Subject: Palletizing robot for our rental fleet

We rent palletizing cells to feed mills, brickworks and bottlers, and need a floor-standing robot arm for heavy loads, 800 a year, each with a first gripper. Hirers run the cells round the clock in dusty halls at 5 to 45 °C, and then we truck them to the next site.

The arm must carry 340 kg at its tool face, gripper included, with the tool facing down. Some jobs tip a lighter load sideways. Pallets stand all round, so it has to serve the full circle, with the centre of its wrist getting 2.75 m out from the turning axis. No joint should be slower than 65°/s, and it must come back to a taught place within 0.5 mm either way.

Our control cabinet takes 400 V three-phase, has room for six servo drives at 600 V, and can draw 13 kW. Air is at 6 bar. Tools fit ISO 9409-1-200-6-M12. The base stands on our steel floor plate, 1.2 m square, which we'll tap to suit you.

The first gripper lifts 30 kg stacking frames by two upright lugs, 65 mm thick and 1,185 mm apart. Nothing may drop if air or power fails.

For moving, one 3.2 t hoist must lift the machine, and with the gripper off it may stand no higher than 2.7 m. Sooner or later a hirer will drive it into the end of its swing at full speed. That mustn't write off the main drive.

## Design

**Full stretch decides the arm**

The heaviest steady load comes with the arm level and straight and 340 kg, or 3,335 N, at the tool face. I put the shoulder 500 mm out from the turning axis and 1,045 mm up, with a 1,300 mm link arm and a 1,275 mm forearm set 55 mm above the elbow. The wrist centre then reaches 500 + 1,300 + 1,276 = 3,076 mm, so at 2.75 m the elbow is still bent.

A four-axis palletizer with parallelogram rods keeps its tool level by itself, but it can't tip a load. The cabinet has six drives, so I use six axes: A1 turns the column, A2 and A3 are shoulder and elbow, and A4 to A6 are an in-line wrist. The controller keeps the tool facing down.

At A2 the payload alone takes 3,335 N x 2.58 m = 8.6 kN m. With the arm's own weight I estimate 22.8 kN m. A motor with 48 N m continuous, a 228:1 reducer and 80 % efficiency give 48 x 228 x 0.8 = 8.75 kN m, which I rate at 8.7. Raising the load by motor alone would take 125 N m. Even an arm of just 2.75 m would need about 110.

So the shoulder gets a counterbalance. A coil spring would have to store about 57 kN x 0.39 m = 22 kJ. At 0.2 kJ per kg of spring steel that is 110 kg, and its force would change far more over the stroke. I take an oil cylinder with two 6-litre gas bottles. With an 80.2 mm bore, a 40 mm rod and 135 to 165 bar it pulls 51 to 63 kN. With the link arm level, some 60 kN on a 0.25 m lever lift 15 kN m, and 7.8 are left for the drive. With the link arm 20° lower and the forearm still level, the lever shrinks to 0.22 m and about 8.3 are left. That is a margin of only a twentieth, at full stretch only, and cold uses it up: charged at 20 °C, the gas loses 5 % of its pressure at 5 °C, and A2 needs 9.0. So the 135 to 165 bar are set for 5 °C, which means 142 to 174 bar when charged at 20 °C, and 154 to 189 at 45 °C. At 189 bar the barrel's wall bears 87 MPa, and 115 at the 250 bar at which a disc bursts, against 355 for its steel. The pull is then 72 kN, which bends each pin with 72 x 0.032 = 2.3 kN m. With its M20 screw at 150 kN the pin's flange would start to gape at 2.1, so these two screws need 180 kN, which keep it shut up to 2.5. The model still reckons with 150. At least 166 must be left after scatter and settling, more than a torque wrench can promise, so a surer way to tighten them has to be worked out before release.

**Keeping weight off the far end**

At the elbow the payload takes 3,335 x 1.276 = 4.3 kN m, and extension and wrist about 2.1, against 8.4 rated. The three wrist motors stand on the arm's back wall, inside a cast-iron counterweight. Out at the wrist, three motors of perhaps 20 kg each would sit 1.5 m further forward and cost A3 another 0.9 kN m.

The price is a long drive. Two motors reach their shafts by toothed belts, the third directly. Three shafts run through the forearm to a spur stage for A4 and A5 and to concentric shafts through the hollow A4 reducer. In the fork, bevel gears and two more belts lead to A5 and A6. Each shaft has a backlash-free jaw coupling, and hubs are shrunk or clamped over their keys. A4 is rated at 2.0 kN m, A5 at 2.6 and A6 at 1.55. With 340 kg, and the wrist's own weight aside, A5 can thus hold a centre 0.78 m ahead of its axis, and A4 one 0.60 m to the side.

Every axis has a cycloidal reducer with its own main bearings, so the link arm can hang on one side of the column and the forearm on one side of the link. That leaves the other side free for motors. The A2 carrier's twelve M20 screws, at about 150 kN each, hold 12 x 150 x 0.15 x 0.19 = 51 kN m by friction, against a 27 kN m peak. On the aluminium at A3, sixteen M12 screws at 40 kN hold 18.4 kN m, which covers the rated load but not the 21 kN m peak. Four 12 mm dowels take the rest, but their slots are 0.15 mm wider, so the joint slips first, by up to 0.15 x 1,276 / 192 = 1.0 mm at the wrist's centre. The controller must keep A3 below 18.4 kN m in normal work, and A3 must be mastered again after any harder stop. The dowels stand in radial slots, so the pilot alone centres the reducer and the aluminium can grow. The slots' flanks must lie within 0.04 mm, which needs inspection.

**The end of the swing**

A fixed stop and a lug, each with some width, can't allow a full circle. A lug under the column therefore drags a loose dog round the A1 reducer, and the dog meets a steel tube on the base 2° past ±185°. The drive's 22 kN m is 70 kN at the tube's 316 mm radius, or 198 MPa if spread evenly over its 352 mm². In a crash the tube should fold at about 120 kN over 72 mm and absorb 8.6 kJ, roughly what the loaded arm carries at 90°/s. A drive that pushes on can add 22 kN m x 0.23 rad = 5 kJ, too much for the tube, so just past ±185° limit switches must cut A1's torque. Only lug and dog together may trip them, since the loose dog can slide ahead, and stays behind when the column turns back. Their kind and place, their wiring into the stop circuit and a way to drive back out of them have still to be worked out. The dog touches the tube's inner edge first, so the end will bed in. Both loads need a test. The tube is then replaced, not the reducer.

**Castings and bought units**

Base, column and link arm are ductile iron. They hold the big reducers and have to be stiff, and at 800 a year cored sand castings pay for their patterns, where welded boxes would need long seams and more machining. Walls are 12 mm in the link arm, 16 in the column and 18 in the base. Forearm, extension and wrist are A356 aluminium, since they hang about 1.3 to 2.6 m out from A2. The castings need draft, 3 mm of stock on machined faces and openings for their cores. Press fits for bearings in aluminium are 0.04 % tighter, so they still grip when 40 K warmer. From 20 °C that is 60, just 15 K above the hottest hall, so the seats' running heat has to be measured.

Motors, reducers, bearings, belts, bottles and pneumatic grippers are bought. Every motor has a spring-applied brake.

**Gripper**

A 100 mm square tube carries two grippers 1,185 mm apart. Their rubber-faced fingers close from 78 to 54 mm, round the 65 mm lugs. Each closes with 900 N, shared by its jaws, so at a friction of 0.5 it holds 450 N against 147 N of frame. A spring and check valves keep the grip without air. The beam also carries a lighter gripper, a distance sensor and a spare station. At about 110 kg it leaves 230 kg of payload.

**Cables, assembly, transport**

The harness rolls in a conduit inside the base as A1 turns, climbs through the column and link arm, and crosses the elbow in a free loop of about 1.7 m. A hose over the wrist feeds the gripper. It limits A4 and A6 to about ±180° each when both turn.

Assembly goes upward: base, A1 reducer, column with the A2 reducer already in it, link arm, then the forearm with its own reducer. The wrist is built on a bench. Two shafts go in from the rear, then the motors, the third with its own shaft, and then the counterweight. The counterbalance is pushed onto its two pins and charged. A bolted lid, a belt cover and hand holes give access to the wrist.

For transport the link arm leans back and the forearm lies level: 1,045 + 996 + 55 + 330 = 2,426 mm. Three threads in the column, two M20 and one M24, take swivel eyes round the centre of mass. The chains hang from a spreader bar, so that they pass the arm on both sides. The eyes must come out before an axis moves, or a gas bottle can swing into one, so a switched holder must keep the drives off until all three are in it. How it tells that the right eyes are in has still to be worked out, and its place in the cabinet's stop circuit needs the buyer's word.

**Check against the brief**

- Payload, 340 kg facing down: to be tested. By estimate A2 needs 8.3 of its 8.7 kN m at worst with the bottles set for 5 °C, and heavy castings would use up that margin and call for more pressure. A load tipped forward at full stretch must be lighter.
- Tipping a lighter load sideways: done by turning A4, but not shown until the buyer names the loads. With the wrist they must stay within A4's 2.0 kN m.
- Reach: met, 3.08 m. Full circle: met, 370°.
- Speed: met by gearing, to be tested under load. A3 is slowest at 75°/s, and at 65°/s no motor passes 2,700 rpm. But lifting 340 kg that fast at full stretch takes 8.3 x 1.13 / 0.8 = 12 kW, which A2's 8 kW motor gives only briefly. The top speeds of A1, A2 and A5 need up to 3,400 rpm from 3,000 rpm motors. Unless their maker allows that, the controller must hold them to 3,000, which still gives A1 79°/s and A5, then the slowest, 73.
- Return within 0.5 mm: to be tested. At full reach it is half an arc minute at A1, and the wrist's many stages are the risk.
- Six drives at 600 V: met, one for each motor. 13 kW: to be tested on real cycles. The motors add up to 34.5 kW, so they can't all give full power at once. At full stretch A2 and A3 lifting together at 65°/s would already take 12 + 9 = 21 kW, so the controller needs a power limit that slows such moves.
- Tool face and air: met, with six M12 on a 200 mm circle and lines for 6 bar. Floor plate: met in size, 1,050 mm across and 1,119 over the feet's corners, with eight M24 screws on a 1,044 mm circle. Loose, the plate would tip: at full stretch arm and load pull over its edge with some 21 kN m, and all 2,770 kg on the turning axis would hold only 2,770 x 9.81 x 0.6 = 16 kN m. So four anchors hold it to each hall's floor, through holes in its corners, 540 mm from both middle lines and clear of the feet. In an emergency stop A2's drive can put 27 kN m on the column and the warm counterbalance 17. With the machine's own weight left out, the two far anchors then pull with 44 / (2 x 1.14) = 19 kN each. A crash at the end of the swing twists the plate with 120 kN x 0.316 m = 38 kN m, and A1's brake or drive, which slows the column too, can add 22. That is 60 / (4 x 0.76) = 20 kN across each anchor. The stopped arm also pushes sideways: with an inertia of 7 t m², from its 8.6 kJ at 90°/s, and some 3 t m of mass times reach, that is 60 / 7 x 3 = 26 kN, or 6.5 more on each. So each must bear 20 kN of pull and 27 kN across, with its maker's margins on top, and every hall's floor must be checked for that first.
- Frames: lug size and spacing met; grip to be tested. The distance sensor with its plug hangs about 100 mm lower than the fingertips, so nothing may stand under the beam's front end. Power or air failure: covered by brakes, springs and check valves, to be tested.
- Hoist: met by estimate. The budget is 2,485 kg, the castings may bring it to about 2,770, which leaves 430 of the hoist's 3,200 for spreader bar and chains, and it is to be weighed. Keeping the drives off while an eye is in the column: missed until the holder is worked out. Height: met, 2.43 m.
- End-of-swing crash: missed until A1's limit switches are worked out. With a drive that pushes on, 8.6 + 5 = 13.6 kJ meet a tube that takes 8.6. The tube itself is to be tested.
- Dust, heat and round-the-clock life: to be tested.

Two weak spots remain. The long beam turns all the way round only with the arm reached out; nearer in it can strike the link arm, so the controller needs limits there. And one foot end of the base and the column's A1 hub are heavy places that no riser feeds well, so the first castings get an ultrasonic test.

Still to go into the model that follows, and all holding up its release:
- A1's limit switches
- the eyes' holder
- 180 kN for the two pins' screws, with a surer way to tighten them

design.py (build123d, millimetres) builds the pieces and their assembly, and ends with product, the parts list, where each made piece names the folder of its shop programs. Part 1 of 7:

FILE: design.py
import math
from bisect import bisect
from functools import cache
from itertools import accumulate
from typing import NamedTuple

from build123d import *


CUT = Mode.SUBTRACT


# ---------------------------------------------------------------- shop standards
PITCH = {3: 0.5, 4: 0.7, 5: 0.8, 6: 1, 8: 1.25, 10: 1.5, 12: 1.75, 16: 2, 20: 2.5, 24: 3}  # ISO 261 coarse
CORE = {3: 2.5, 4: 3.3, 5: 4.2, 6: 5, 8: 6.8, 10: 8.5, 12: 10.2, 16: 14, 20: 17.5, 24: 21}  # tap drills
CLEAR = {3: 3.4, 4: 4.5, 5: 5.5, 6: 6.6, 8: 9, 10: 11, 12: 13.5, 16: 17.5, 20: 22}  # ISO 273 medium
SCREW_HEAD = {3: 5.5, 4: 7, 5: 8.5, 6: 10, 8: 13, 10: 16, 12: 18, 16: 24, 20: 30}  # ISO 4762
SINK = {3: 6.5, 4: 8, 5: 10, 6: 11, 8: 15, 10: 18, 12: 20, 16: 26, 20: 33}  # DIN 974 counterbores
SOCKET = {3: 2.5, 4: 3, 5: 4, 6: 5, 8: 6, 10: 8, 12: 10, 16: 14, 20: 17}
POINT = 140  # drill point
LEAD = 0.5  # lead-in chamfer of shafts and seats
PRESS = 0.012  # interference of bearings: k5 on their shafts, N6 in their seats
HEAVY_PRESS = 0.04  # of pins and rings under a heavy load that swings
WARM_PRESS = 0.0004  # a seat in aluminium is tighter by this share of its size, which it outgrows its ring by in 40 K
SLIP = 0.04  # play of a sliding seat
PILOT = 0.2  # play of a large centring rim
CLOSE_PILOT = 0.03  # and of one that lines up gears or bearings: H7 on h6 or j6
STOCK = 3  # machining stock on castings
DRAFT = 1.5
FACE_CORD, FACE_GROOVE = 3, (4, 2.3)  # O-rings on flanges, and the width and depth of their grooves: squeezed by 23 %


# ---------------------------------------------------------------- planes, outlines and features
def level(z=0, x=0, y=0, way=1):
    """A plane that faces up (way 1) or down."""
    return Plane((x, y, z), x_dir=(1, 0, 0), z_dir=(0, 0, way))


def across(y=0, x=0, z=0, way=1):
    """A plane that faces +y (way 1) or -y; in the latter a sketch reads (x, z)."""
    return Plane((x, y, z), x_dir=(1, 0, 0), z_dir=(0, way, 0))


def along(x=0, y=0, z=0, way=1):
    """A plane that faces +x (way 1), where a sketch reads (y, z), or -x."""
    return Plane((x, y, z), x_dir=(0, 1, 0), z_dir=(way, 0, 0))


def polar(radius, angle):
    return radius * math.cos(math.radians(angle)), radius * math.sin(math.radians(angle))


def radial(angle, radius, z):
    """A plane that looks outward from the vertical axis."""
    return Plane((*polar(radius, angle), z), x_dir=(0, 0, 1), z_dir=(*polar(1, angle), 0))


def ring(radius, count, start=None):
    """Evenly spaced points, by default astride the x axis."""
    return tuple(polar(radius, (180 / count if start is None else start) + 360 * k / count) for k in range(count))


def grid(x, y):
    return (x, y), (-x, y), (-x, -y), (x, -y)


def taper(height, angle=DRAFT):
    return abs(height) * math.tan(math.radians(angle))


def outline(points):
    """A face through corners (x, y) or (x, y, radius)."""
    spots, ends, edges = [Vector(p[0], p[1]) for p in points], [], []
    for k, (p, here) in enumerate(zip(points, spots)):
        if len(p) < 3 or not p[2]:
            ends.append((here, None, here))
            continue
        back, on = (spots[k - 1] - here).normalized(), (spots[(k + 1) % len(spots)] - here).normalized()
        half = math.acos(back.dot(on)) / 2
        run = p[2] / math.tan(half)
        ends.append((here + back * run, here + (back + on).normalized() * (p[2] / math.sin(half) - p[2]), here + on * run))
    for (a, middle, b), (c, _, _) in zip(ends, ends[1:] + ends[:1]):
        edges += [Edge.make_three_point_arc(a, middle, b)] if middle is not None else []
        edges += [Edge.make_line(b, c)] if (c - b).length > 1e-6 else []
    face = Face(Wire(edges))
    return face if face.normal_at().Z > 0 else -face


def oblong(x0, x1, y0, y1, radius=0):
    return outline([(x0, y0, radius), (x1, y0, radius), (x1, y1, radius), (x0, y1, radius)])


def disc(d, x=0, y=0):
    return Face(Wire.make_circle(d / 2, Plane((x, y, 0))))


def sector(inner, outer, middle, half):
    """A part of a ring, so many degrees to each side of its middle."""
    arcs = [Edge.make_three_point_arc(*(polar(r, middle + way * side * half) for side in (-1, 0, 1))) for r, way in ((outer, 1), (inner, -1))]
    return Face(Wire([arcs[0], Edge.make_line(arcs[0] @ 1, arcs[1] @ 0), arcs[1], Edge.make_line(arcs[1] @ 1, arcs[0] @ 0)]))


def spun(profile, on=Plane.XY):
    """The solid that a profile of (radius, height) corners sweeps about the plane's normal."""
    return Solid.revolve(Plane.XZ * outline(profile), 360, Axis.Z).moved(on.location)


def turn(profile, on=Plane.XY, mode=Mode.ADD):
    """Revolves a profile of (radius, height) corners about the plane's normal."""
    revolve(on.location * (Plane.XZ * outline(profile)), Axis(on.origin, on.z_dir), mode=mode)


def pad(sketch, on, height, mode=Mode.ADD):
    """Extrudes one or several faces from a plane."""
    extrude([on.location * face for face in (sketch if isinstance(sketch, list) else [sketch])], height, dir=on.z_dir, mode=mode)


def post(d, z0, z1, edge=0):
    """Profile of a plain round, with chamfered ends."""
    return [(0, z0), (d / 2 - edge, z0), (d / 2, z0 + edge), (d / 2, z1 - edge), (d / 2 - edge, z1), (0, z1)] if edge else [(0, z0), (d / 2, z0), (d / 2, z1), (0, z1)]


def hoop(bore, d, z0, z1, edge=0):
    """Profile of a plain ring, with chamfered ends."""
    a, b = bore / 2, d / 2
    return [(a + edge, z0), (b - edge, z0), (b, z0 + edge), (b, z1 - edge), (b - edge, z1), (a + edge, z1), (a, z1 - edge), (a, z0 + edge)] if edge else [(a, z0), (b, z0), (b, z1), (a, z1)]


class Holes(NamedTuple):
    """Like holes that enter at a face. thread: tapped so deep; sink: a counterbore (d, height) that stands on the face; fine: the pitch of a fine thread."""

    face: Plane
    points: tuple
    d: float
    depth: float
    thread: float = 0
    sink: tuple = None
    ream: bool = False
    point: float = POINT
    fine: float = 0

    @property
    def core(self):
        return self.d - self.fine if self.fine else CORE[self.d]

    def profile(self):
        r = (self.core if self.thread else self.d) / 2
        mouth = [(0, self.sink[1]), (self.sink[0] / 2, self.sink[1]), (self.sink[0] / 2, 0), (self.d / 2, 0)] if self.sink else [(0, STOCK), (self.d / 2, STOCK)]
        tapped = [(self.d / 2, -self.thread), (r, -self.thread)] if self.thread else []
        return [*mouth, *tapped, (r, -self.depth), (0, -self.depth - r / math.tan(math.radians(self.point / 2)))]

    def places(self):
        return [self.face.location * Pos(*p) for p in self.points]


def tapped(face, points, size, thread):
    return Holes(face, points, size, thread + math.ceil(2.5 * PITCH[size]), thread)


def drill(*patterns):
    """Cuts patterns of holes out of the part that is being built."""
    add([bit.moved(place) for holes in patterns for bit in [spun(holes.profile())] for place in holes.places()], mode=CUT)


def seal_lead(d, depth):
    """Profile of the cone at a bore's mouth, at 30 degrees."""
    return [(0, -depth), (d / 2, -depth), (d / 2 + taper(depth, 30), 0), (0, 0)]


def cut_face_groove(bore, face):
    """For an O-ring of that bore."""
    middle = bore + FACE_CORD
    turn(hoop(middle - FACE_GROOVE[0], middle + FACE_GROOVE[0], -FACE_GROOVE[1], 0), face, CUT)


def threads(*patterns):
    return [{"male": False, "d": h.d, "pitch": h.fine or PITCH[h.d], "from": place.position, "to": (place * Pos(0, 0, -h.thread)).position} for h in patterns if h.thread for place in h.places()]


class Seat(NamedTuple):
    """A round machined seat: its floor, its diameter, the height of the metal above it, and the cast opening inside it. wall: its side is a fit; spigot: bore is a rim that stays."""

    face: Plane
    d: float
    rise: float = STOCK
    bore: float = 0
    wall: bool = False
    spigot: bool = False


def machine(seats):
    """Cuts seats out of the casting that is being built."""
    for seat in seats.values():
        turn(hoop(seat.bore if seat.spigot else max(seat.bore - 4, 0), seat.d, 0, seat.rise + 1), seat.face, CUT)


class Bolts(NamedTuple):
    """A screwed joint. Its methods take the joint's face, looking toward the heads; grip lies between that face and the heads."""

    points: tuple
    size: int
    grip: float
    length: int

    def clear(self, face, sunk=0, past=1):
        return Holes(face.offset(self.grip), self.points, CLEAR[self.size], self.grip + past, sink=(SINK[self.size], sunk) if sunk else None)

    def tapped(self, face):
        return tapped(face, self.points, self.size, math.ceil(self.length - self.grip + 1.5 * PITCH[self.size]))

    def screws(self, face, frame=Location()):
        return [frame * place * make_screw(self.size, self.length) for place in self.clear(face).places()]


def gear(module, teeth, backlash=0.1):
    """Involute spur gear, 20 degrees, with a tooth on +x."""
    pitch, edges = module * teeth / 2, []
    base, tip, root = pitch * math.cos(math.radians(20)), pitch + module, pitch - 1.25 * module
    roll = lambda r: math.degrees(math.tan(math.acos(min(base / r, 1))) - math.acos(min(base / r, 1)))
    half = lambda r: math.degrees((math.pi * module / 2 - backlash) / (2 * pitch)) + roll(pitch) - roll(r)
    radii = [max(base, root), (max(base, root) + tip) / 2, tip]
    for k in range(teeth):
        at = lambda r, side, n=k: polar(r, 360 * n / teeth + side * half(r))
        edges += [Edge.make_line(at(root, -1), at(base, -1))] if root < base else []
        edges += [Edge.make_three_point_arc(*(at(r, -1) for r in radii)), Edge.make_line(at(tip, -1), at(tip, 1)), Edge.make_three_point_arc(*(at(r, 1) for r in radii[::-1]))]
        edges += [Edge.make_line(at(base, 1), at(root, 1))] if root < base else []
        edges += [Edge.make_line(at(root, 1), at(root, -1, k + 1))]
    return Face(Wire(edges))


@cache
def make_screw(size, length):
    """Socket cap screw, ISO 4762."""
    head, edge = SCREW_HEAD[size] / 2, size / 10
    with BuildPart() as screw:
        turn([(0, -length), (size / 2 - 0.6, -length), (size / 2, 0.6 - length), (size / 2, 0), (head, 0), (head, size - edge), (head - edge, size), (0, size)])
        pad(outline(ring(SOCKET[size] / math.sqrt(3), 6)), level(size), -0.55 * size, CUT)
    return screw.part


# ---------------------------------------------------------------- lofted bodies
def section(x, y0, y1, z0, z1, n, mid, slope, side):
    """The outline across X at x: y0 to y1 wide at height mid, z0 to z1 high. n: 2 an ellipse, 3 full, 6 nearly square; (above, below) if they differ. Both halves lean in from mid by slope, the draft."""
    y, half, edges = (y0 + y1) / 2, (y1 - y0) / 2, []
    for high, power in zip((z1 - mid, z0 - mid), n if isinstance(n, tuple) else (n, n)):
        if abs(high) < 1e-6:
            edges.append(Edge.make_line((x, y1, mid), (x, y0, mid)))
            continue
        lean = min(slope * abs(high), 0.6 * half)
        turns = [k * math.pi / 400 for k in range(401)]
        rise = [abs(math.sin(t)) ** (2 / power) if 0 < k < 400 else 0 for k, t in enumerate(turns)]
        fine = [Vector(x, y + (half - lean * r) * math.copysign(abs(math.cos(t)) ** (2 / power), math.cos(t)), mid + high * r) for t, r in zip(turns, rise)]
        run = [0, *accumulate((b - a).length for a, b in zip(fine, fine[1:]))]
        spots = [(bisect(run, s := run[-1] * k / 12) - 1, s) for k in range(1, 12)]
        points = [fine[0], *(fine[i] + (fine[i + 1] - fine[i]) * ((s - run[i]) / (run[i + 1] - run[i])) for i, s in spots), fine[-1]]
        ways = [Vector(0, -lean, way * high).normalized() * (run[-1] / 12) for way in (1, -1)]
        edges.append(Edge.make_spline(points, ways, parameters=list(range(13)), scale=False))
    return Wire([edges[side < 0], Edge.make_line((x, y0, mid), (x, y1, mid))] if side else edges)


def rounded(s, depth, how):
    """Rows that close the end s over depth: a "dome", a barrel about "y" or "z" (which narrows at its tip, for draft), or "flat" with an edge of that radius."""
    x, y0, y1, z0, z1, n, mid = s
    y, out = (y0 + y1) / 2, []
    for f in (0.12, 0.2, 0.3, 0.4, 0.5, 0.6, 0.7, 0.8, 0.87, 0.93, 0.97, 0.99, 1):
        fy, fz = {"dome": (f, f), "y": (1, f), "z": (f, 1 - (1 - f) ** 4 * 1.3), "flat": (1, 1)}[how]
        edge = abs(depth) * (1 - f) * (how == "flat")
        out.append((x + depth * (1 - math.sqrt(1 - f * f)), y + (y0 - y) * fy + edge, y + (y1 - y) * fy - edge, mid + (z0 - mid) * fz + edge, mid + (z1 - mid) * fz - edge, n, mid))
    return out


def even(rows):
    """Rows at even steps, on curves that pass through the given ones and never overshoot them: a loft through uneven sections bulges."""
    flat = [(*r[:5], *(r[5] if isinstance(r[5], tuple) else (r[5], r[5])), r[6]) for r in rows]
    steps = [math.hypot(b[0] - a[0], max(abs(v - u) for u, v in zip(a[1:5], b[1:5]))) for a, b in zip(flat, flat[1:])]
    rates = [[(v - u) / h for u, v in zip(a, b)] for a, b, h in zip(flat, flat[1:], steps)]
    slopes = [rates[0], *([2 * p * q / (p + q) if p * q > 0 else 0 for p, q in zip(a, b)] for a, b in zip(rates, rates[1:])), rates[-1]]
    out, count = [], min(max(round(sum(steps) / 30), 16), 40)
    for i in range(count):
        s, k = i * sum(steps) / (count - 1), 0
        while k < len(steps) - 1 and s > steps[k]:
            s, k = s - steps[k], k + 1
        t, h = s / steps[k], steps[k]
        r = [(1 + 2 * t) * (1 - t) ** 2 * a + t * (1 - t) ** 2 * h * p + t * t * (3 - 2 * t) * b + t * t * (t - 1) * h * q for a, b, p, q in zip(flat[k], flat[k + 1], slopes[k], slopes[k + 1])]
        out.append((*r[:5], (r[5], r[6]), r[7]))
    return out


def laid(rows, wall, start, end, past):
    rows = [(*r[:5], r[5] if len(r) > 5 else 2.5, r[6] if len(r) > 6 else (r[3] + r[4]) / 2) for r in rows]
    if wall:
        slope = lambda k, i: (rows[min(k + 1, len(rows) - 1)][i] - rows[max(k - 1, 0)][i]) / (rows[min(k + 1, len(rows) - 1)][0] - rows[max(k - 1, 0)][0])
        rows = [(r[0], *(r[i] + wall * math.hypot(1, slope(k, i)) * (1 if i % 2 else -1) for i in range(1, 5)), *r[5:]) for k, r in enumerate(rows)]
    for way, how in ((1, start), (-1, end)):
        first, rest = (rows[0], rows[1:]) if way > 0 else (rows[-1], rows[-2::-1])
        first = (first[0] + way * (wall if how else -past * bool(wall)), *first[1:])
        rows = ((rounded(first, way * max(how[0] - wall, 1), how[1]) if how else [first]) + rest)[::way]
    return even(rows)


def body(rows, wall=0.0, start=None, end=None, side=0, past=1.0, draft=1.5, at=Plane.XY):
    """A smooth solid along X through rows (x, y0, y1, z0, z1, n, mid); n and mid may be left off; mid = z0 (a flat bottom) is for solid bodies with square or dome ends only.
    start, end: (depth, "dome", "y", "z" or "flat") closes that end inside the first or last x, round or with an edge radius, and the next row lies further in than depth; None cuts it square and leaves it open.
    With wall: the room inside, which runs past an open end. side: 1 or -1 gives only what lies above or below mid; a room then reaches 1 past it, so that a half shell is the one less the other. at: where X, Y and Z lie."""
    rows = [(*r[:6], r[6] - side * bool(wall)) for r in laid(rows, wall, start, end, past)]
    near = [(rows[max(k - 1, 0)], rows[min(k + 1, len(rows) - 1)]) for k in range(len(rows))]
    steep = [min(math.hypot(1, max(abs(b[1] - a[1]), abs(b[2] - a[2])) / (b[0] - a[0])), 4) for a, b in near]
    return Solid.make_loft([at * section(*r, math.tan(math.radians(draft)) * s, side) for r, s in zip(rows, steep)])


def bead(points, d, root=(0, 1, 0)):
    """A round rib along a smooth line; root is the side on which it joins the wall."""
    line, root = Edge.make_spline([Vector(*p) for p in points]), Vector(*root)
    steps = max(round(line.length / 45), 8)
    spots = [(line @ (k / steps), line % (k / steps)) for k in range(steps + 1)]
    return Solid.make_loft([Wire([Edge.make_spline([Plane(p, x_dir=root - way * root.dot(way), z_dir=way).from_local_coords(q) for q in ring(d / 2, 8, 0)], periodic=True)]) for p, way in spots])


def flowing(*runs):
    """A face bounded by smooth runs of points, whose ends are joined by straight lines."""
    runs = [[Vector(*p) for p in run] for run in runs]
    edges = [edge for run, after in zip(runs, runs[1:] + runs[:1]) for edge in ([Edge.make_spline(run)] if len(run) > 1 else []) + [Edge.make_line(run[-1], after[0])]]
    return Face(Wire(edges))


def prism(sketch, on, height):
    return Solid.extrude(on.location * sketch, on.z_dir * height)


def drafted(points, on, height, angle=2 * DRAFT):
    """A pad with draft: corners (x, y, radius) about their middle, drawn in toward the top."""
    cx, cy, less = sum(p[0] for p in points) / len(points), sum(p[1] for p in points) / len(points), taper(height, angle)
    top = [(x - math.copysign(less, x - cx), y - math.copysign(less, y - cy), r) for x, y, r in points]
    return Solid.make_loft([(on.location * outline(points)).outer_wire(), (on.offset(height).location * outline(top)).outer_wire()], True)


def corners(x0, x1, y0, y1, radius):
    return [(x0, y0, radius), (x1, y0, radius), (x1, y1, radius), (x0, y1, radius)]


def boss(d, height, edge=4, angle=2 * DRAFT):
    """Profile of a cast boss, d across its top."""
    return [(0, 0), (d / 2 + taper(height, angle), 0), (d / 2, height, edge), (0, height)]


# ---------------------------------------------------------------- axes and pose
A2_X, A2_Z = -500, 1045
LINK_LENGTH, FOREARM, ARM_OFFSET, WRIST_LENGTH = 1300, 1275, 55, 290
LEAN, RISE, TILT, SPIN = 46, 11, 84, 5  # link arm above the rearward level, arm above the level, A5, A6
A1_RANGE, A2_RANGE, A3_RANGE, A4_RANGE, A5_RANGE, A6_RANGE = (-185, 185), (-134, 20), (-100, 144), (-350, 350), (-118, 118), (-350, 350)

WORLD = Location()
SHOULDER = Pos(A2_X, 0, A2_Z)
LINK = SHOULDER * Rot(0, -LEAN, 0)  # x from A2 to A3
ARM = LINK * Pos(LINK_LENGTH, 0, 0) * Rot(0, LEAN + RISE, 0) * Pos(0, 0, ARM_OFFSET)  # on axis A4 above A3, x rearward
WRIST = ARM * Pos(-FOREARM, 0, 0)
HEAD = WRIST * Rot(0, 90 - TILT, 0)  # the flange looks along -z
TOOL = HEAD * Pos(0, 0, -WRIST_LENGTH) * Rot(0, 0, SPIN)


def turned(plane, angle):
    """The plane, turned about its own normal."""
    return Plane(plane.location * Rot(0, 0, angle))


def flipped(plane):
    return Plane(plane.origin, x_dir=plane.x_dir, z_dir=-plane.z_dir)


# ---------------------------------------------------------------- keys, bearings and small bought parts
KEY_WIDTH, KEY_LENGTH = 6, 25
DOWEL_DEPTH, CARRIER_DOWEL, COVER_DOWEL = 12, 8, 6
DOWEL_ZONE, DOWEL_SLIP = 0.05, 0.02  # position of a reducer's dowel holes to its pilot; play of an h8 dowel in an H7 hole
SLOT_PLAY, SLOT_PLACE = 0.15, 0.04  # a casting's slots are so much wider than those dowels, and their flanks are held to plus or minus so much
DOWEL_SLOT = 1  # a dowel's slot is so much longer than wide; a plate on two dowels has one round hole and one slot
SHAFT_D, TUBE_D, SLEEVE_D, TUBE_BORE = 20, 30, 40, 22  # wrist shafts
SPHERICAL, SPHERE_R = "WS22210", 39  # a sealed spherical roller bearing, and its raceway
BEARINGS = {"6004": (20, 42, 12), "6904": (20, 37, 9), "6006": (30, 55, 13), "6008": (40, 68, 15), "6908": (40, 62, 12), "61830": (150, 190, 20), SPHERICAL: (50, 90, 28)}
RADIAL_PLAY = {**dict.fromkeys(BEARINGS, "C4"), "61830": "C3", SPHERICAL: "C3"}  # ISO 5753; the press fits take up most of it
CIRCLIPS = {"6908": (2, 65, 5.5), SPHERICAL: (3, 93.5, 7.6), "61830": (4, 195, 13.8)}  # DIN 472, behind those bearings: thickness, groove and width
CIRCLIP_PLAY = 0.15
RELIEF = 0.2  # shafts are ground so much thinner between their seats


def key_sizes(d):
    """DIN 6885: width, height, depth in the shaft and depth in the hub. The thin walls of the hollow shafts take only the low 6 mm key, and their hubs are ordered to suit."""
    return {SHAFT_D: (KEY_WIDTH, 6, 3.5, 2.8), 38: (10, 8, 5, 3.3)}.get(round(d), (KEY_WIDTH, 4, 2.5, 1.7))


def tight(d):
    """A journal. Bearings are pressed onto it; hubs are shrunk onto it, over their keys, so that the drive has no play."""
    return d + PRESS


def snug(kind):
    """A bearing's seat."""
    return BEARINGS[kind][1] - PRESS


def warm_snug(kind):
    """A bearing's seat in aluminium."""
    return round(snug(kind) - WARM_PRESS * BEARINGS[kind][1], 3)


def circlip_groove(kind):
    """Diameter, from and to, counted from the floor of the bearing's seat."""
    (thickness, d, _), width = CIRCLIPS[kind], BEARINGS[kind][2]
    return d, width, width + thickness + CIRCLIP_PLAY


@cache
def make_circlip(kind):
    """It thins toward its gap; z = 0 lies on the bearing."""
    thickness, d, width = CIRCLIPS[kind]
    eyes = [polar(d / 2 - 0.6 * width, side * 11 - 90) for side in (1, -1)]
    with BuildPart() as circlip:
        pad(disc(d) - disc(d - 1.6 * width, 0, -0.2 * width), level(), thickness)
        pad([disc(width, *p) for p in eyes], level(), thickness)
        pad([disc(thickness, *p) for p in eyes] + [oblong(0.6 * width + eyes[1][0], eyes[0][0] - 0.6 * width, -d, 0)], level(), thickness, CUT)
    return circlip.part


def key_plane(d, z):
    """Floor of a keyway, on the +x side of a shaft along z."""
    return Plane((d / 2 - key_sizes(d)[2], 0, z), x_dir=(0, 0, 1), z_dir=(1, 0, 0))


def key_outline(width=KEY_WIDTH, length=KEY_LENGTH):
    return oblong(-length / 2, length / 2, -width / 2, width / 2, width / 2)


def cut_keyways(keys):
    for d, z in keys:
        pad(key_outline(), key_plane(d, z), d / 2, CUT)


def cut_reliefs(d, spans):
    for z0, z1 in spans:
        turn(hoop(d - RELIEF, d + 1, z0, z1), mode=CUT)


def cut_hub_keyway(d, z0, z1):
    width, _, _, deep = key_sizes(d)
    pad(oblong(0, round(d) / 2 + deep, -width / 2, width / 2), level(z0), z1 - z0, CUT)


@cache
def make_key(d):
    with BuildPart() as key:
        pad(key_outline(), level(), key_sizes(d)[1])
    return key.part


def inner_race(kind, play=0):
    """The inner ring's outside, with the groove that the balls run in."""
    bore, outside, width = BEARINGS[kind]
    r = (bore + 0.32 * (outside - bore)) / 2 + play
    return [(r, 0.3), (r, 0.3 * width), (r - 0.06 * (outside - bore), width / 2), (r, 0.7 * width), (r, width - 0.3)]


@cache
def make_inner_ring(kind):
    (bore, _, width), race = BEARINGS[kind], inner_race(kind)
    with BuildPart() as inner:
        if kind == SPHERICAL:  # with its rollers and seals
            turn(hoop(bore, 3 * SPHERE_R, 0, width, LEAD))
            add(Solid.make_sphere(SPHERE_R, level(width / 2)), mode=Mode.INTERSECT)
        else:
            turn([(bore / 2, 0), (race[0][0], 0), *race[1:-1], (race[0][0], width), (bore / 2, width)])
    return inner.part


@cache
def make_outer_ring(kind):
    """Outer ring with its balls and shields."""
    bore, outside, width = BEARINGS[kind]
    b, c = (bore + 0.77 * (outside - bore)) / 2, outside / 2
    with BuildPart() as outer:
        if kind == SPHERICAL:
            turn(hoop(bore, outside, 0, width, LEAD))
            add(Solid.make_sphere(SPHERE_R + 0.02, level(width / 2)), mode=CUT)
        else:
            turn([(b, 0.3), (b, 0), (c, 0), (c, width), (b, width), (b, width - 0.3), *inner_race(kind, 0.02)[::-1]])
    return outer.part


@cache
def make_ring(bore, d, width):
    """Seals, and the bearings inside bought units."""
    with BuildPart() as plain:
        turn(hoop(bore, d, 0, width))
    return plain.part


@cache
def make_o_ring(bore, cord):
    with BuildPart() as o_ring:
        Torus((bore + cord) / 2, cord / 2)
    return o_ring.part


PINION_SEAL, CARTRIDGE_SEAL, TRUNNION_SEAL, HOLLOW_SEAL, CENTRE_SEAL, HEAD_SEAL = (40, 62, 7), (25, 37, 7), (30, 48, 8), (22, 32, 7), (20, 42, 7), (150, 190, 15)  # DIN 3760 A
LIP = 0.2  # a seal's lip is drawn so far into what it presses on
LAND_LEAD = 2.5  # length of the cone that leads a lip onto its land


@cache
def make_shaft_seal(bore, d, width):
    """Its open side, toward +z, faces the oil."""
    r, rim, wall = bore / 2, d / 2, (d - bore) / 8
    with BuildPart() as seal:
        turn([(r + wall / 2, 0), (rim - 0.7, 0), (rim, 0.7), (rim, width), (rim - wall, width), (rim - wall, 2), (r + wall, 2), (r + wall, width - 0.5), (r + wall / 2, width - 0.5), (r - LIP, width - 2), (r + wall / 2, 2)])
    return seal.part


@cache
def make_dowel(d):
    with BuildPart() as dowel:
        turn(post(d, 0, 2 * DOWEL_DEPTH, d / 10))
    return dowel.part


def dowel_holes(face, points, d):
    return Holes(face, points, d, DOWEL_DEPTH + 1, ream=True)


def dowel_slot(holes):
    """The mouth of the second of two dowel holes, with x toward the first."""
    first, second = (at.position for at in holes.places())
    return Plane(second, x_dir=first - second, z_dir=holes.face.z_dir)


def cut_dowel_slot(holes):
    pad(key_outline(holes.d, holes.d + DOWEL_SLOT), dowel_slot(holes), -holes.depth, CUT)


class RadialSlots(NamedTuple):
    """For a reducer's dowels. Its pilot alone centres it; the slots point at its axis, so their flanks take torque and let the aluminium grow"""

    face: Plane
    points: tuple
    dowel: float

    @property
    def width(self):
        return self.dowel + SLOT_PLAY

    @property
    def drilled(self):
        """The holes that they are milled out from."""
        return Holes(self.face, self.points, self.dowel - 1, DOWEL_DEPTH + 1)

    def mouths(self):
        """With x outward."""
        return [Plane(at.position, x_dir=at.position - self.face.origin, z_dir=self.face.z_dir) for at in self.drilled.places()]


def cut_radial_slots(slots):
    drill(slots.drilled)
    add([prism(key_outline(slots.width, slots.width + DOWEL_SLOT), mouth, -slots.drilled.depth) for mouth in slots.mouths()], mode=CUT)


@cache
def make_set_screw():
    """ISO 4026 M6 x 6."""
    with BuildPart() as screw:
        turn([(0, -6), (2.4, -6), (3, -5.4), (3, 0), (0, 0)])
        pad(outline(ring(3 / math.sqrt(3), 6)), level(), -3, CUT)
    return screw.part


def set_screw_hole(bore, z, radius):
    """Opposite the keyway of a hub, through a wall that ends at the radius."""
    wall = radius - bore / 2
    return Holes(Plane((-radius, 0, z), x_dir=(0, 0, 1), z_dir=(-1, 0, 0)), ((0, 0),), 6, wall + 6, wall + 2)


def set_screw_place(hole):
    """Its tip bears on the shaft."""
    return hole.face.offset(12 - hole.depth).location


def tap_hub(hole):
    pad(disc(hole.d), hole.face, -hole.thread, CUT)


@cache
def make_oil_plug():
    """DIN 906 M10 x 1: it seals in its thread."""
    with BuildPart() as plug:
        turn([(0, -10), (4.4, -10), (5, -9.4), (5, -2), (0, -2)])
        pad(outline(ring(5 / math.sqrt(3), 6)), level(-2), -4, CUT)
    return plug.part


def plug_hole(face, depth, points=((0, 0),)):
    return Holes(face, points, 10, depth, 14, fine=1)


BUFFER_D, BUFFER_HEIGHT, STUD = 40, 25, 12


@cache
def make_buffer():
    with BuildPart() as buffer:
        turn([(0, -STUD), (4, -STUD), (4, 0), (BUFFER_D / 2, 0), (BUFFER_D / 2 - 2, BUFFER_HEIGHT, 6), (0, BUFFER_HEIGHT)])
    return buffer.part


def stud_hole(face):
    """For a buffer."""
    return tapped(face, [(0, 0)], 8, STUD + 2)


BUMPER_D, BUMPER_HEIGHT, BUMPER_STUD = 25, 5, 7


@cache
def make_bumper():
    with BuildPart() as bumper:
        turn([(0, -BUMPER_STUD), (3, -BUMPER_STUD), (3, 0), (BUMPER_D / 2, 0), (BUMPER_D / 2, BUMPER_HEIGHT, 2), (0, BUMPER_HEIGHT)])
    return bumper.part


# An axis is mastered where the pin of its cartridge, pressed in by the gauge, drops into a V on the other link: A1, A4 and A6 at 0, A2 at -120, A3 and A5 at 90 degrees
MAIN_REACH, A4_REACH, A5_REACH, A6_REACH, GAUGE_GAP = 36, 20, 105, 70, 2  # from a cartridge's seat to the tip of its pin at rest, and on to the notch
NOTCH, NOTCH_DEPTH, NOTCH_BOLTS = (32, 16, 10), 2, Bolts(((-10, 0), (10, 0)), 4, 5.5, 12)
NOTCH_HOLES = NOTCH_BOLTS.clear(level(), NOTCH[2] - NOTCH_BOLTS.grip)


GAUGE_BOLTS = Bolts(((-16, 0), (16, 0)), 4, 8, 16)


@cache
def make_gauge_cartridge(reach):
    """Holder with its two screws, slotted cap, guide sleeve and sprung pin. That of A5 lies in a slot, where it can't be turned: its sleeve is plain, and the screws hold it."""
    sleeve = 4 - SLIP / 2 if reach == A5_REACH else 4
    with BuildPart() as cartridge:
        pad(oblong(-22, 22, -11, 11, 6), level(), GAUGE_BOLTS.grip)
        turn([(0, -reach), (1.5, 2 - reach), (1.5, 5 - reach), (3, 5 - reach), (3, -STUD), (sleeve, -STUD), (sleeve, 1), (7, 1), (7, 11), (10, 11), (10, 17, 1), (0, 17)])
        pad(oblong(-10, 10, -1, 1), level(15), 2, CUT)
        if reach == A5_REACH:
            drill(GAUGE_BOLTS.clear(level()))
        else:
            pad([disc(7, *p) - Pos(*p) * outline(ring(SOCKET[4] / math.sqrt(3), 6)) for p in GAUGE_BOLTS.points], level(GAUGE_BOLTS.grip), 3)
    return cartridge.part


def gauge_hole(face, wall):
    """The pin passes right through the wall."""
    return Holes(face, ((0, 0),), 8, wall + 2, STUD + 2)


def cut_notch(face, length):
    """A V of 90 degrees that runs along the face's x."""
    pad(outline([(0, -NOTCH_DEPTH), (2 * NOTCH_DEPTH, NOTCH_DEPTH), (-2 * NOTCH_DEPTH, NOTCH_DEPTH)]), Plane(face.location * along(-length / 2).location), length, CUT)


@cache
def make_gauge_notch():
    """The pin travels along x."""
    length, width, height = NOTCH
    with BuildPart() as notch:
        pad(oblong(-length / 2, length / 2, -width / 2, width / 2), level(), height)
        cut_notch(turned(level(height), 90), width)
        drill(NOTCH_HOLES)
    return notch.part


MOTOR_SOCKET, DATA_SOCKET, SOCKET_WIDTH = 140, 93, 43  # Han 24 B and Han 10 B bulkhead housings


def socket_bolts(length):
    return Bolts(grid(length / 2 - 5, 16), 4, 4, 8)


def socket_window(length):
    return oblong(16 - length / 2, length / 2 - 16, -17.5, 17.5, 2)


@cache
def make_socket(length):
    with BuildPart() as socket:
        pad(oblong(-length / 2, length / 2, -SOCKET_WIDTH / 2, SOCKET_WIDTH / 2, 4), level(), 4)
        pad(oblong(10 - length / 2, length / 2 - 10, -SOCKET_WIDTH / 2, SOCKET_WIDTH / 2, 5), level(4), 25)
        pad(oblong(14 - length / 2, length / 2 - 14, -17, 17, 2), level(14), 15, CUT)
        pad(oblong(18 - length / 2, length / 2 - 18, -15, 15, 2), level(), -12)  # contact insert
        drill(socket_bolts(length).clear(level()))
    return socket.part


HOOD_LENGTH = 60


@cache
def make_hood():
    """Han 10 B hood with its gland."""
    with BuildPart() as hood:
        pad(oblong(14 - DATA_SOCKET / 2, DATA_SOCKET / 2 - 14, -17 - PRESS, 17 + PRESS, 2), level(14), 15)
        pad(oblong(10 - DATA_SOCKET / 2, DATA_SOCKET / 2 - 10, -SOCKET_WIDTH / 2, SOCKET_WIDTH / 2, 8), level(29), HOOD_LENGTH)
        turn(post(30, 0, 22, 2), level(29 + HOOD_LENGTH - 2))
    return hood.part


PORT_PITCH, BULKHEAD_STUD = 1.5, 14  # threads of air and oil ports


@cache
def make_air_coupling():
    with BuildPart() as coupling:
        turn([(0, -BULKHEAD_STUD), (6, -BULKHEAD_STUD), (6, 0), (10, 0), (10, 22), (12, 22), (12, 42), (8, 44), (8, 52), (0, 52)])
        pad(outline(ring(13, 6)), level(), 8)
        turn(post(7, -BULKHEAD_STUD, 52), mode=CUT)
    return coupling.part


@cache
def make_bulkhead_nut():
    """ISO 4035 M12 x 1.5."""
    with BuildPart() as nut:
        pad(outline(ring(18 / math.sqrt(3), 6)) - disc(12), level(), 6)
    return nut.part


EARTH_BOLT, LUG_LENGTH = Bolts(((0, 0),), 8, 2, 12), 28


@cache
def make_earth_lug():
    """Its barrel looks along +x."""
    with BuildPart() as lug:
        pad(oblong(-8, 14, -8, 8, 7.9) - disc(8.4), level(), EARTH_BOLT.grip)
        turn(hoop(7, 9, 12, LUG_LENGTH), along(z=4.5))
    return lug.part


@cache
def make_grommet(length, width, rim, radius=None):
    """Split rubber bush for a cable way of that size; it lies on z = 0 and grips the cables."""
    shape = lambda more: oblong(-length / 2 - more, length / 2 + more, -width / 2 - more, width / 2 + more, radius + more) if radius else disc(width + 2 * more)
    with BuildPart() as grommet:
        pad(shape(0.5) - shape(-rim), level(), -20)
        pad(shape(6) - shape(-rim), level(), 4)
    return grommet.part


# ---------------------------------------------------------------- servo motors
class Motor(NamedTuple):
    """z = 0 is the flange's face, the body lies toward +z, and the plugs are on +x."""

    square: float
    length: float
    pilot: float
    bolts: Bolts
    shaft: float
    shaft_length: float
    plug: float

    @property
    def bays(self):
        """Where front bearing, stator, brake, rear bearing and resolver begin and end."""
        return [(round(a * self.length), round(a * self.length) + round(b * self.length)) for a, b in ((0.02, 0.055), (0.13, 0.49), (0.66, 0.11), (0.8, 0.055), (0.88, 0.06))]

    @property
    def seal(self):
        """Bore of the O-ring round its pilot."""
        return self.pilot + 1

    @property
    def sockets(self):
        """Mouths of the power and the resolver socket, which look toward the flange."""
        return [(Plane((self.square / 2 + 24, y, self.length - 70), x_dir=(1, 0, 0), z_dir=(0, 0, -1)), d) for y, d in ((-0.17 * self.square, self.plug), (0.17 * self.square, RESOLVER_PLUG))]


MAIN_MOTOR = Motor(192, 372, 180, Bolts(ring(107.5, 4), 12, 15, 35), 38, 58, 42)
WRIST_MOTOR = Motor(155, 225, 130, Bolts(ring(82.5, 4), 10, 12, 30), SHAFT_D, 62, 28)  # with a shaft end made to order
PLUG_LENGTH, RESOLVER_PLUG, JOURNAL = 65, 26, 40


@cache
def make_motor_housing(m):
    half, notch = m.square / 2, abs(m.bolts.points[0][0]) - m.bolts.size - 2
    quarter = [(half, notch - 3, 2), (notch + 8, notch + 2), (notch + 2, notch + 8), (notch - 3, half, 2)]
    fluted = outline([(*((x, y), (-y, x), (-x, -y), (y, -x))[k], *r) for k in range(4) for x, y, *r in quarter])
    with BuildPart() as housing:
        pad(oblong(-half, half, -half, half, 14), level(), m.bolts.grip)
        turn(post(m.pilot, -4, 0))
        pad(fluted, level(m.bolts.grip), m.length - m.bolts.grip)
        turn([(0, 0), (42, 0), (42, 3), (17, 3), (17, 18, 3), (0, 18)], level(m.length))  # resolver lid and shaft cap
        pad([disc(7, *p) for p in ring(34, 4)], level(m.length + 3), 3)
        pad([disc(7, *p) for x, y in grid(half - 9, notch - 10) for p in ((x, y), (y, x))], level(m.length), -4, CUT)
        for mouth, d in m.sockets:
            turn(post(d, -48, 0, 3), mouth)
            pad(oblong(half - 1, half + 24, mouth.origin.Y - d / 2 + 2, mouth.origin.Y + d / 2 - 2), level(m.length - 56), 30)
            turn(post(d - 8, -10, 0), mouth, CUT)
        turn(post(m.square - 30, m.bays[0][1] + 4, m.bays[2][1]), mode=CUT)
        for z0, z1 in (m.bays[0], m.bays[3], m.bays[4]):
            turn(post(2 * JOURNAL, z0, z1), mode=CUT)
        turn(post(JOURNAL + 2, -4, m.length), mode=CUT)  # the shaft's seal is left off
        if m is MAIN_MOTOR:
            cut_face_groove(m.seal, level(way=-1))
        drill(m.bolts.clear(level())._replace(sink=(CLEAR[m.bolts.size], 0.01)))
    return housing.part


@cache
def make_stator(m):
    (z0, z1), bore = m.bays[1], m.square / 2 + 1
    with BuildPart() as stator:
        turn(hoop(bore, m.square - 30, z0 + 16, z1 - 16))
        turn(hoop(bore + 8, m.square - 42, z0, z1, 5))  # winding heads
    return stator.part


@cache
def make_rotor(m):
    width, height, deep, _ = key_sizes(m.shaft)
    key = KEY_LENGTH if m.shaft == SHAFT_D else 36
    with BuildPart() as rotor:
        turn(post(tight(m.shaft), -m.shaft_length, -4, LEAD))
        turn(post(JOURNAL, -5, m.length - 4))
        turn(post(m.square / 2, m.bays[1][0] + 16, m.bays[1][1] - 16))  # magnets
        pad(key_outline(width, key), key_plane(m.shaft, key / 2 + 2.5 - m.shaft_length), height)
    return rotor.part


def make_brake(m):
    return make_ring(JOURNAL + SLIP, m.square - 30, m.bays[2][1] - m.bays[2][0])


def make_resolver(m):
    return make_ring(JOURNAL + 1, 2 * JOURNAL, m.bays[4][1] - m.bays[4][0])


def make_motor_bearing(m):
    return make_ring(JOURNAL + SLIP, 2 * JOURNAL, m.bays[0][1] - m.bays[0][0])


@cache
def make_plug(d):
    """Keyed round cable plug with its coupling nut."""
    with BuildPart() as plug:
        turn([(0, -10), (d / 2 - 4, -10), (d / 2 - 4, 0), (d / 2, 0), (d / 2, 22), (d / 2 - 2, 24), (d / 2 - 2, 48), (d / 2 - 1, 48), (d / 2 - 1, 58), (d / 2 - 6, PLUG_LENGTH), (0, PLUG_LENGTH)])
    return plug.part


# ---------------------------------------------------------------- cycloidal reducers
class Reducer(NamedTuple):
    """z = 0 is the carrier's face, with the crank gears just under it; the case lies toward -z."""

    d: float
    flange_d: float
    hub: float
    length: float
    gap: float
    bore: float
    module: float
    pinion: int
    wheel: int
    pins: int
    case: Bolts
    output: Bolts
    width: float  # of the crank gears
    peak: int  # N m
    dowels: tuple = ()  # in the carrier
    case_dowel: int = 0  # four of this size stand between the case's screws, and take what their friction on aluminium doesn't

    @property
    def case_dowels(self):
        return ring(math.hypot(*self.case.points[0]), 4, 0) if self.case_dowel else ()

    def case_slots(self, face):
        return RadialSlots(face, self.case_dowels, self.case_dowel)

    @property
    def crank(self):
        return self.module * (self.pinion + self.wheel) / 2

    @property
    def teeth_z(self):
        return -2 - self.width, -2

    @property
    def flange(self):
        """The face of the case that is screwed down."""
        return level(-self.gap - self.case.grip)

    @property
    def races(self):
        return -self.gap - 0.25 * self.length, 12 - self.length

    @property
    def waist(self):
        return 14 + 0.13 * self.length - self.length, -2 - self.gap - 0.25 * self.length

    @property
    def recess(self):
        return 2 * self.crank + self.module * (self.wheel + 2) + 3

    @property
    def seals(self):
        """Bores of the O-rings under the case's flange and on the carrier's face; the wrist's reducers have none."""
        return (self.d + 6, self.recess + 4) if self.flange_d > self.d else ()

    @property
    def stage(self):
        return self.wheel / self.pinion


def groups(radius, angles, count=2):
    return tuple(polar(radius, 360 * k / count + a) for k in range(count) for a in angles)


MAIN_GEAR = Reducer(500, 580, 430, 160, 20, 46, 1.5, 22, 96, 52, Bolts(ring(270, 16), 16, 40, 65), Bolts(groups(190, (30, 45, 60), 4), 20, 40, 70), 18, 28000)
ELBOW_GEAR = Reducer(350, 420, 300, 130, 18, 46, 1.5, 22, 66, 76, Bolts(ring(192, 16), 12, 32, 55), Bolts(ring(134, 12), 16, 27, 50), 18, 21000, case_dowel=12)
A4_GEAR = Reducer(250, 250, 200, 105, 14, 34, 1.25, 36, 48, 76, Bolts(ring(115, 16), 8, 91, 110), Bolts(ring(92, 16), 8, 15, 30), 15, 6000, ring(92, 4, 0), 10)
WRIST_GEAR = Reducer(236, 236, 186, 100, 10, 30, 1, 18, 62, 40, Bolts(ring(107, 16), 8, 90, 110), Bolts(groups(83, range(36, 145, 18)), 10, 20, 35), 20, 4000)
A5_GEAR = WRIST_GEAR._replace(d=244, flange_d=244, hub=190, peak=6000, dowels=groups(83, (-12, 12)))  # the largest that the fork takes

CHEEK_BOLTS = Bolts(ring(106, 24), 8, 22, 35)  # into the back of the A5 reducer's case
RACE, CARRIER_BACK = 5, 10  # half the main bearings' section; from the case's back to the carrier's
CAP_SPIGOT, BACK_RECESS, BACK_SPIGOT = 146, 5.5, 4  # the pilot in the back of A5's case; how deep the cases' pilots are, and how far spigots enter them
INPUT_BEARING = 40, 62, 12  # a 6908 in A4's carrier, for the nose of its pinion
INPUT_BEARING_Z = A4_GEAR.teeth_z[0] - 2 - INPUT_BEARING[2]
A4_GAUGE_ANGLE, ZERO_COLLAR = -25, (104, 116, 12)  # the notch of A4 is in its case, and that of A6 in a collar on its carrier's back: bore, diameter and length behind the case
GAUGE_BLOCK = 35, 129  # half width and height of the flat for the cartridge of A6


@cache
def make_reducer_case(r, back=None):
    with BuildPart() as case:
        turn(hoop(r.hub + 1, r.d, -r.length, -r.gap, 1))
        turn(hoop(ZERO_COLLAR[1] + 4 if r is WRIST_GEAR else r.bore + 26, r.d - 4, BACK_RECESS - r.length, CARRIER_BACK - 1 - r.length))  # back wall
        if r is A5_GEAR:
            turn(hoop(CAP_SPIGOT, r.d - 4, -r.length, BACK_RECESS + 1 - r.length, LEAD))
        if r is WRIST_GEAR:
            pad(oblong(-GAUGE_BLOCK[0], GAUGE_BLOCK[0], 100, GAUGE_BLOCK[1], 4), level(-r.length), 50)
        if r is A4_GEAR:
            cut_notch(radial(A4_GAUGE_ANGLE, r.d / 2, -r.gap - 10), 20)
        if r.flange_d > r.d:
            turn(hoop(r.d - 4, r.flange_d, r.flange.origin.Z, -r.gap, 1))
            cut_face_groove(r.seals[0], flipped(r.flange))
            pad([disc(20, *p) for p in ring(r.hub / 2 - 10, 4, 0)], level(-r.length), CARRIER_BACK, CUT)  # the oil drains through these
        for z in r.races:
            turn(post(r.hub + 2 * RACE, z, z + 0.13 * r.length), mode=CUT)
        turn(post(r.hub + 2 * RACE, -r.gap - 8, -r.gap), mode=CUT)
        drill(back.tapped(level(-r.length, way=-1)) if back else r.case.clear(r.flange))
        if r.case_dowel:
            drill(dowel_holes(flipped(r.flange), r.case_dowels, r.case_dowel))
    return case.part


def crank_holes(r, play):
    return [disc(r.crank / 2 + play, side * r.crank) for side in (1, -1)]


def carrier_posts(r, play):
    return [disc(0.7 * r.crank + play, *p) for p in groups(0.34 * r.hub, (65, 115))]


@cache
def make_reducer_carrier(r):
    with BuildPart() as carrier:
        turn(hoop(r.bore, r.hub, CARRIER_BACK - r.length, 0, 1))
        for z in r.races:
            turn(hoop(r.hub - 2 * RACE - SLIP, r.d, z, z + 0.13 * r.length), mode=CUT)
        turn(post(r.d, *r.waist), mode=CUT)
        pad(carrier_posts(r, 0), level(r.waist[0]), r.waist[1] - r.waist[0])
        turn(post(r.recess, r.teeth_z[0] - 2, 0), mode=CUT)
        pad(crank_holes(r, SLIP), level(-r.length), r.length, CUT)
        if r.seals:
            cut_face_groove(r.seals[1], level())
        if r is A4_GEAR:
            turn(post(snug("6006"), -r.length, CARRIER_BACK - r.length + BEARINGS["6006"][2]), mode=CUT)
            turn(post(INPUT_BEARING[1], INPUT_BEARING_Z, 0), mode=CUT)
        if r is WRIST_GEAR:
            turn(hoop(*ZERO_COLLAR[:2], -r.length - ZERO_COLLAR[2], CARRIER_BACK - r.length))
            cut_notch(radial(90, ZERO_COLLAR[1] / 2, 5 - r.length - ZERO_COLLAR[2]), 10)
        drill(r.output.tapped(level()), dowel_holes(level(), r.dowels, CARRIER_DOWEL + DOWEL_SLIP))
    return carrier.part


def disc_levels(r):
    return r.waist[0] + 0.5, sum(r.waist) / 2 + 0.5


@cache
def make_cycloid_disc(r):
    with BuildPart() as cycloid:
        turn(hoop(r.bore + 6, r.hub, 0, (r.waist[1] - r.waist[0]) / 2 - 1))  # lobes and pins left off
        pad(crank_holes(r, SLIP) + carrier_posts(r, 4), level(), r.length, CUT)
    return cycloid.part


@cache
def make_crankshaft(r):
    with BuildPart() as crank:
        pad(gear(r.module, r.wheel), level(r.teeth_z[0]), r.teeth_z[1] - r.teeth_z[0])
        turn(post(r.crank / 2, CARRIER_BACK - r.length, r.teeth_z[0]))
    return crank.part


def make_main_bearing(r):
    return make_ring(r.hub - 2 * RACE, r.hub + 2 * RACE, 0.13 * r.length)


def make_lip_seal(r):
    return make_ring(r.hub, r.hub + 2 * RACE, 7)


def crank_places(r):
    return [Pos(side * r.crank, 0, 0) * Rot(0, 0, 180 / r.wheel) for side in (1, -1)]


# ---------------------------------------------------------------- bevel gears, belts and pulleys
BEVEL_MODULE, BEVEL_TEETH, BEVEL_FRONT, BEVEL_BACK = 2.5, 26, 24, 58
BELT_PITCH, BELT_WIDTH, PULLEY_TEETH, HUB_LENGTH = 8, 20, 30, 30  # HTD 8M
PULLEY_R = BELT_PITCH * PULLEY_TEETH / (2 * math.pi)
BELT_BACK = PULLEY_R + 1.6
# Toothed rollers tension the belts from inside, so that none is bent backward; they are drawn at the slack end of their travel
ROLLER_TEETH, ROLLER_BORE, ROLLER_WIDTH, ECCENTRIC = 22, 34, 24, 8
ROLLER_R = BELT_PITCH * ROLLER_TEETH / (2 * math.pi)
ROLLER_Y, ROLLER_Z = PULLEY_R - ROLLER_R, (HUB_LENGTH - ROLLER_WIDTH) / 2  # from a belt's middle line, and from its pulleys' end


def bevel_hole(bore):
    return set_screw_hole(bore, 47, 23)


def pulley_hole(bore):
    return set_screw_hole(bore, HUB_LENGTH / 2, PULLEY_R)


@cache
def make_bevel_gear(bore):
    """Mitre gear; the cones' apex is the origin."""
    cone, base = BEVEL_MODULE * BEVEL_TEETH / math.sqrt(2), math.asin(math.cos(math.radians(20)) / math.sqrt(2))
    roll = lambda a: math.degrees(math.acos(math.cos(a) / math.cos(base)) / math.sin(base) - math.acos(math.tan(base) / math.tan(a))) if a > base else 0
    levels = [math.pi / 4 + math.atan(h * BEVEL_MODULE / cone) for h in (-1.25, -0.5, 0.25, 1.2)]
    flank = [(math.tan(a), 84 / BEVEL_TEETH + roll(math.pi / 4) - roll(a)) for a in levels]
    star = [(r, 360 * k / BEVEL_TEETH + side * half) for k in range(BEVEL_TEETH) for side in (-1, 1) for r, half in flank[::-side]]
    teeth = Solid.make_loft([Wire.make_polygon([(*polar(r * z, a), z) for r, a in star]) for z in (20, 60)], True)
    with BuildPart() as bevel:
        turn([(bore / 2, BEVEL_FRONT), (22.6, BEVEL_FRONT), (24.6, 22), (34.3, 30.7), (28, 37), (23, 37), (23, 56), (bore / 2 + 4, 56), (bore / 2 + 4, BEVEL_BACK), (bore / 2, BEVEL_BACK)])
        add(teeth, mode=Mode.INTERSECT)
        cut_hub_keyway(bore, 0, BEVEL_BACK)
        tap_hub(bevel_hole(bore))
    return bevel.part


def belt_teeth(teeth):
    tip, step = BELT_PITCH * teeth / (2 * math.pi) - 0.7, 360 / teeth
    return outline([polar(r, step * (k + f)) for k in range(teeth) for r, f in ((tip, -0.17), (tip, 0.17), (tip - 3.5, 0.3), (tip - 3.5, 0.7))])


@cache
def make_pulley(bore, flanged=False):
    """One of each pair has no flanges, so that its belt slides on and off."""
    rim = 41 if flanged else 32
    with BuildPart() as pulley:
        turn([(bore / 2, 0), (bore / 2 + 4, 0), (bore / 2 + 4, 2.5), (rim, 2.5), (rim, 4), (30, 4), (30, 26), (rim, 26), (rim, 27.5), (bore / 2 + 4, 27.5), (bore / 2 + 4, HUB_LENGTH), (bore / 2, HUB_LENGTH)])
        pad(belt_teeth(PULLEY_TEETH) - disc(56), level(4), 22)
        if bore == SHAFT_D:
            pad([disc(12, *p) for p in ring(23, 4)], level(), HUB_LENGTH, CUT)
        cut_hub_keyway(bore, 0, HUB_LENGTH)
        tap_hub(pulley_hole(bore))
    return pulley.part


@cache
def make_belt(centres, roller):
    """Round two like pulleys, at the origin and at x = centres, and past a roller; teeth in the free runs only"""
    land, back = PULLEY_R - 0.7, BELT_BACK
    spots = [(x, s) for x in range(20, int(centres) - 19, BELT_PITCH) for s in (1, -1) if math.dist((x, s * (land - 3.3)), roller) > ROLLER_R + 2]
    with BuildPart() as belt:
        pad(oblong(-back, centres + back, -back, back, back), level(HUB_LENGTH / 2 - BELT_WIDTH / 2), BELT_WIDTH)
        pad(oblong(-land, centres + land, -land, land, land), level(), HUB_LENGTH, CUT)
        pad([outline([(x - 2.6, s * (land + 0.5)), (x - 1.5, s * (land - 3.3)), (x + 1.5, s * (land - 3.3)), (x + 2.6, s * (land + 0.5))]) for x, s in spots], level(HUB_LENGTH / 2 - BELT_WIDTH / 2), BELT_WIDTH)
    return belt.part


@cache
def make_roller():
    with BuildPart() as roller:
        pad(belt_teeth(ROLLER_TEETH) - disc(ROLLER_BORE + SLIP), level(), ROLLER_WIDTH)
    return roller.part


@cache
def make_roller_hub(foot, bolt):
    """Its roller begins so far above z = 0. Where the bolt lies off its axis, the hexagon swings it."""
    top = foot + ROLLER_WIDTH + 0.5
    with BuildPart() as hub:
        pad(disc(22, *bolt.points[0]), level(), foot - 1)
        turn([(0, foot - 2.5), (21, foot - 2.5), (21, foot - 0.5), (ROLLER_BORE / 2, foot - 0.5), (ROLLER_BORE / 2, top), (0, top)])
        pad(outline(ring(41 / math.sqrt(3), 6)), level(top), 4.5)
        drill(bolt.clear(level(), 20))
    return hub.part


# ---------------------------------------------------------------- base frame
FOOT_R, FOOT_TOP, PAD_HEIGHT, DECK_R, DECK_Z, BASE_WALL = 525, 40, 8, 446, 125, 18
A1_Z = 520  # the A1 reducer's carrier
A1_AT = level(A1_Z)
PEDESTAL_R, PEDESTAL_Z = 298, A1_Z + MAIN_GEAR.flange.origin.Z
SUMP_Z = A1_Z - MAIN_GEAR.length - 8
FOOT_ANGLES, FOOT_PAD = (45, 135, 225, 315), (440, 550, 130)  # from, to, half width
BAND_R, BAND_GAUGE, BAND_TOP, BAND_ARC = 438, 2, 538, 163
BAND_MIDDLES, BAND_SCREW_ANGLES, BAND_SCREW_Z = (188, 352), (-72, -24, 24, 72), DECK_Z + 18
BAND_BOLT = Bolts(((0, 0),), 6, BAND_GAUGE, 12)
PANEL_Y, PANEL_HALF, PANEL_GAUGE, PANEL_FOOT = 424, 116, 4, 50  # on the far side
PANEL_BOLTS = Bolts(((-80, PANEL_Y - 32), (80, PANEL_Y - 32)), 8, PANEL_GAUGE, 16)
PANEL_SOCKETS = [*((MOTOR_SOCKET, 36, z) for z in (172, 228, 284)), (DATA_SOCKET, 56, 340), (DATA_SOCKET, -56, 340)]  # three for the motors, then data and tool; x and height
PANEL_AIR = Holes(across(PANEL_Y + PANEL_GAUGE), ((-78, -256), (-78, -200)), 12.5, PANEL_GAUGE + 1)
BASE_EARTH_AT, HOSE_CLAMP_BOLT = turned(level(DECK_Z, 0, 340), 180), Bolts(((0, 0),), 10, 12, 30)
LOOP_R, LOOP_D, LOOP_HEIGHT = 382, 67, 56  # the harness rolls in the base as A1 turns, in an NW 56 conduit that its holders carry so high
HOLDER_OFFSET, HOLDER_HALF = 17, 38  # a conduit passes so far beside its holder's screw
BASE_CLAMP_AT = turned(level(DECK_Z, *polar(LOOP_R - HOLDER_OFFSET, 128)), 218)  # holds the fixed end of the harness
BAND_SCREWS = [radial(middle + a, BAND_R, BAND_SCREW_Z) for middle in BAND_MIDDLES for a in BAND_SCREW_ANGLES]
# The trailing stop of A1: a lug under the column drags a dog on a ring round the reducer, and 2 degrees past either end of the range the dog meets a steel tube on a horn of the base.
# The tube bears the drive's 22 kN m (70 kN) unharmed. In a crash it folds at about 120 kN over 72 mm, or 13 degrees, which takes 8.6 kJ, and is then renewed
RING_R, RING_GAUGE, RING_TOP = MAIN_GEAR.flange_d / 2 + 0.5, 8, 543  # it stands on the pedestal, 2 mm under the column's skirt
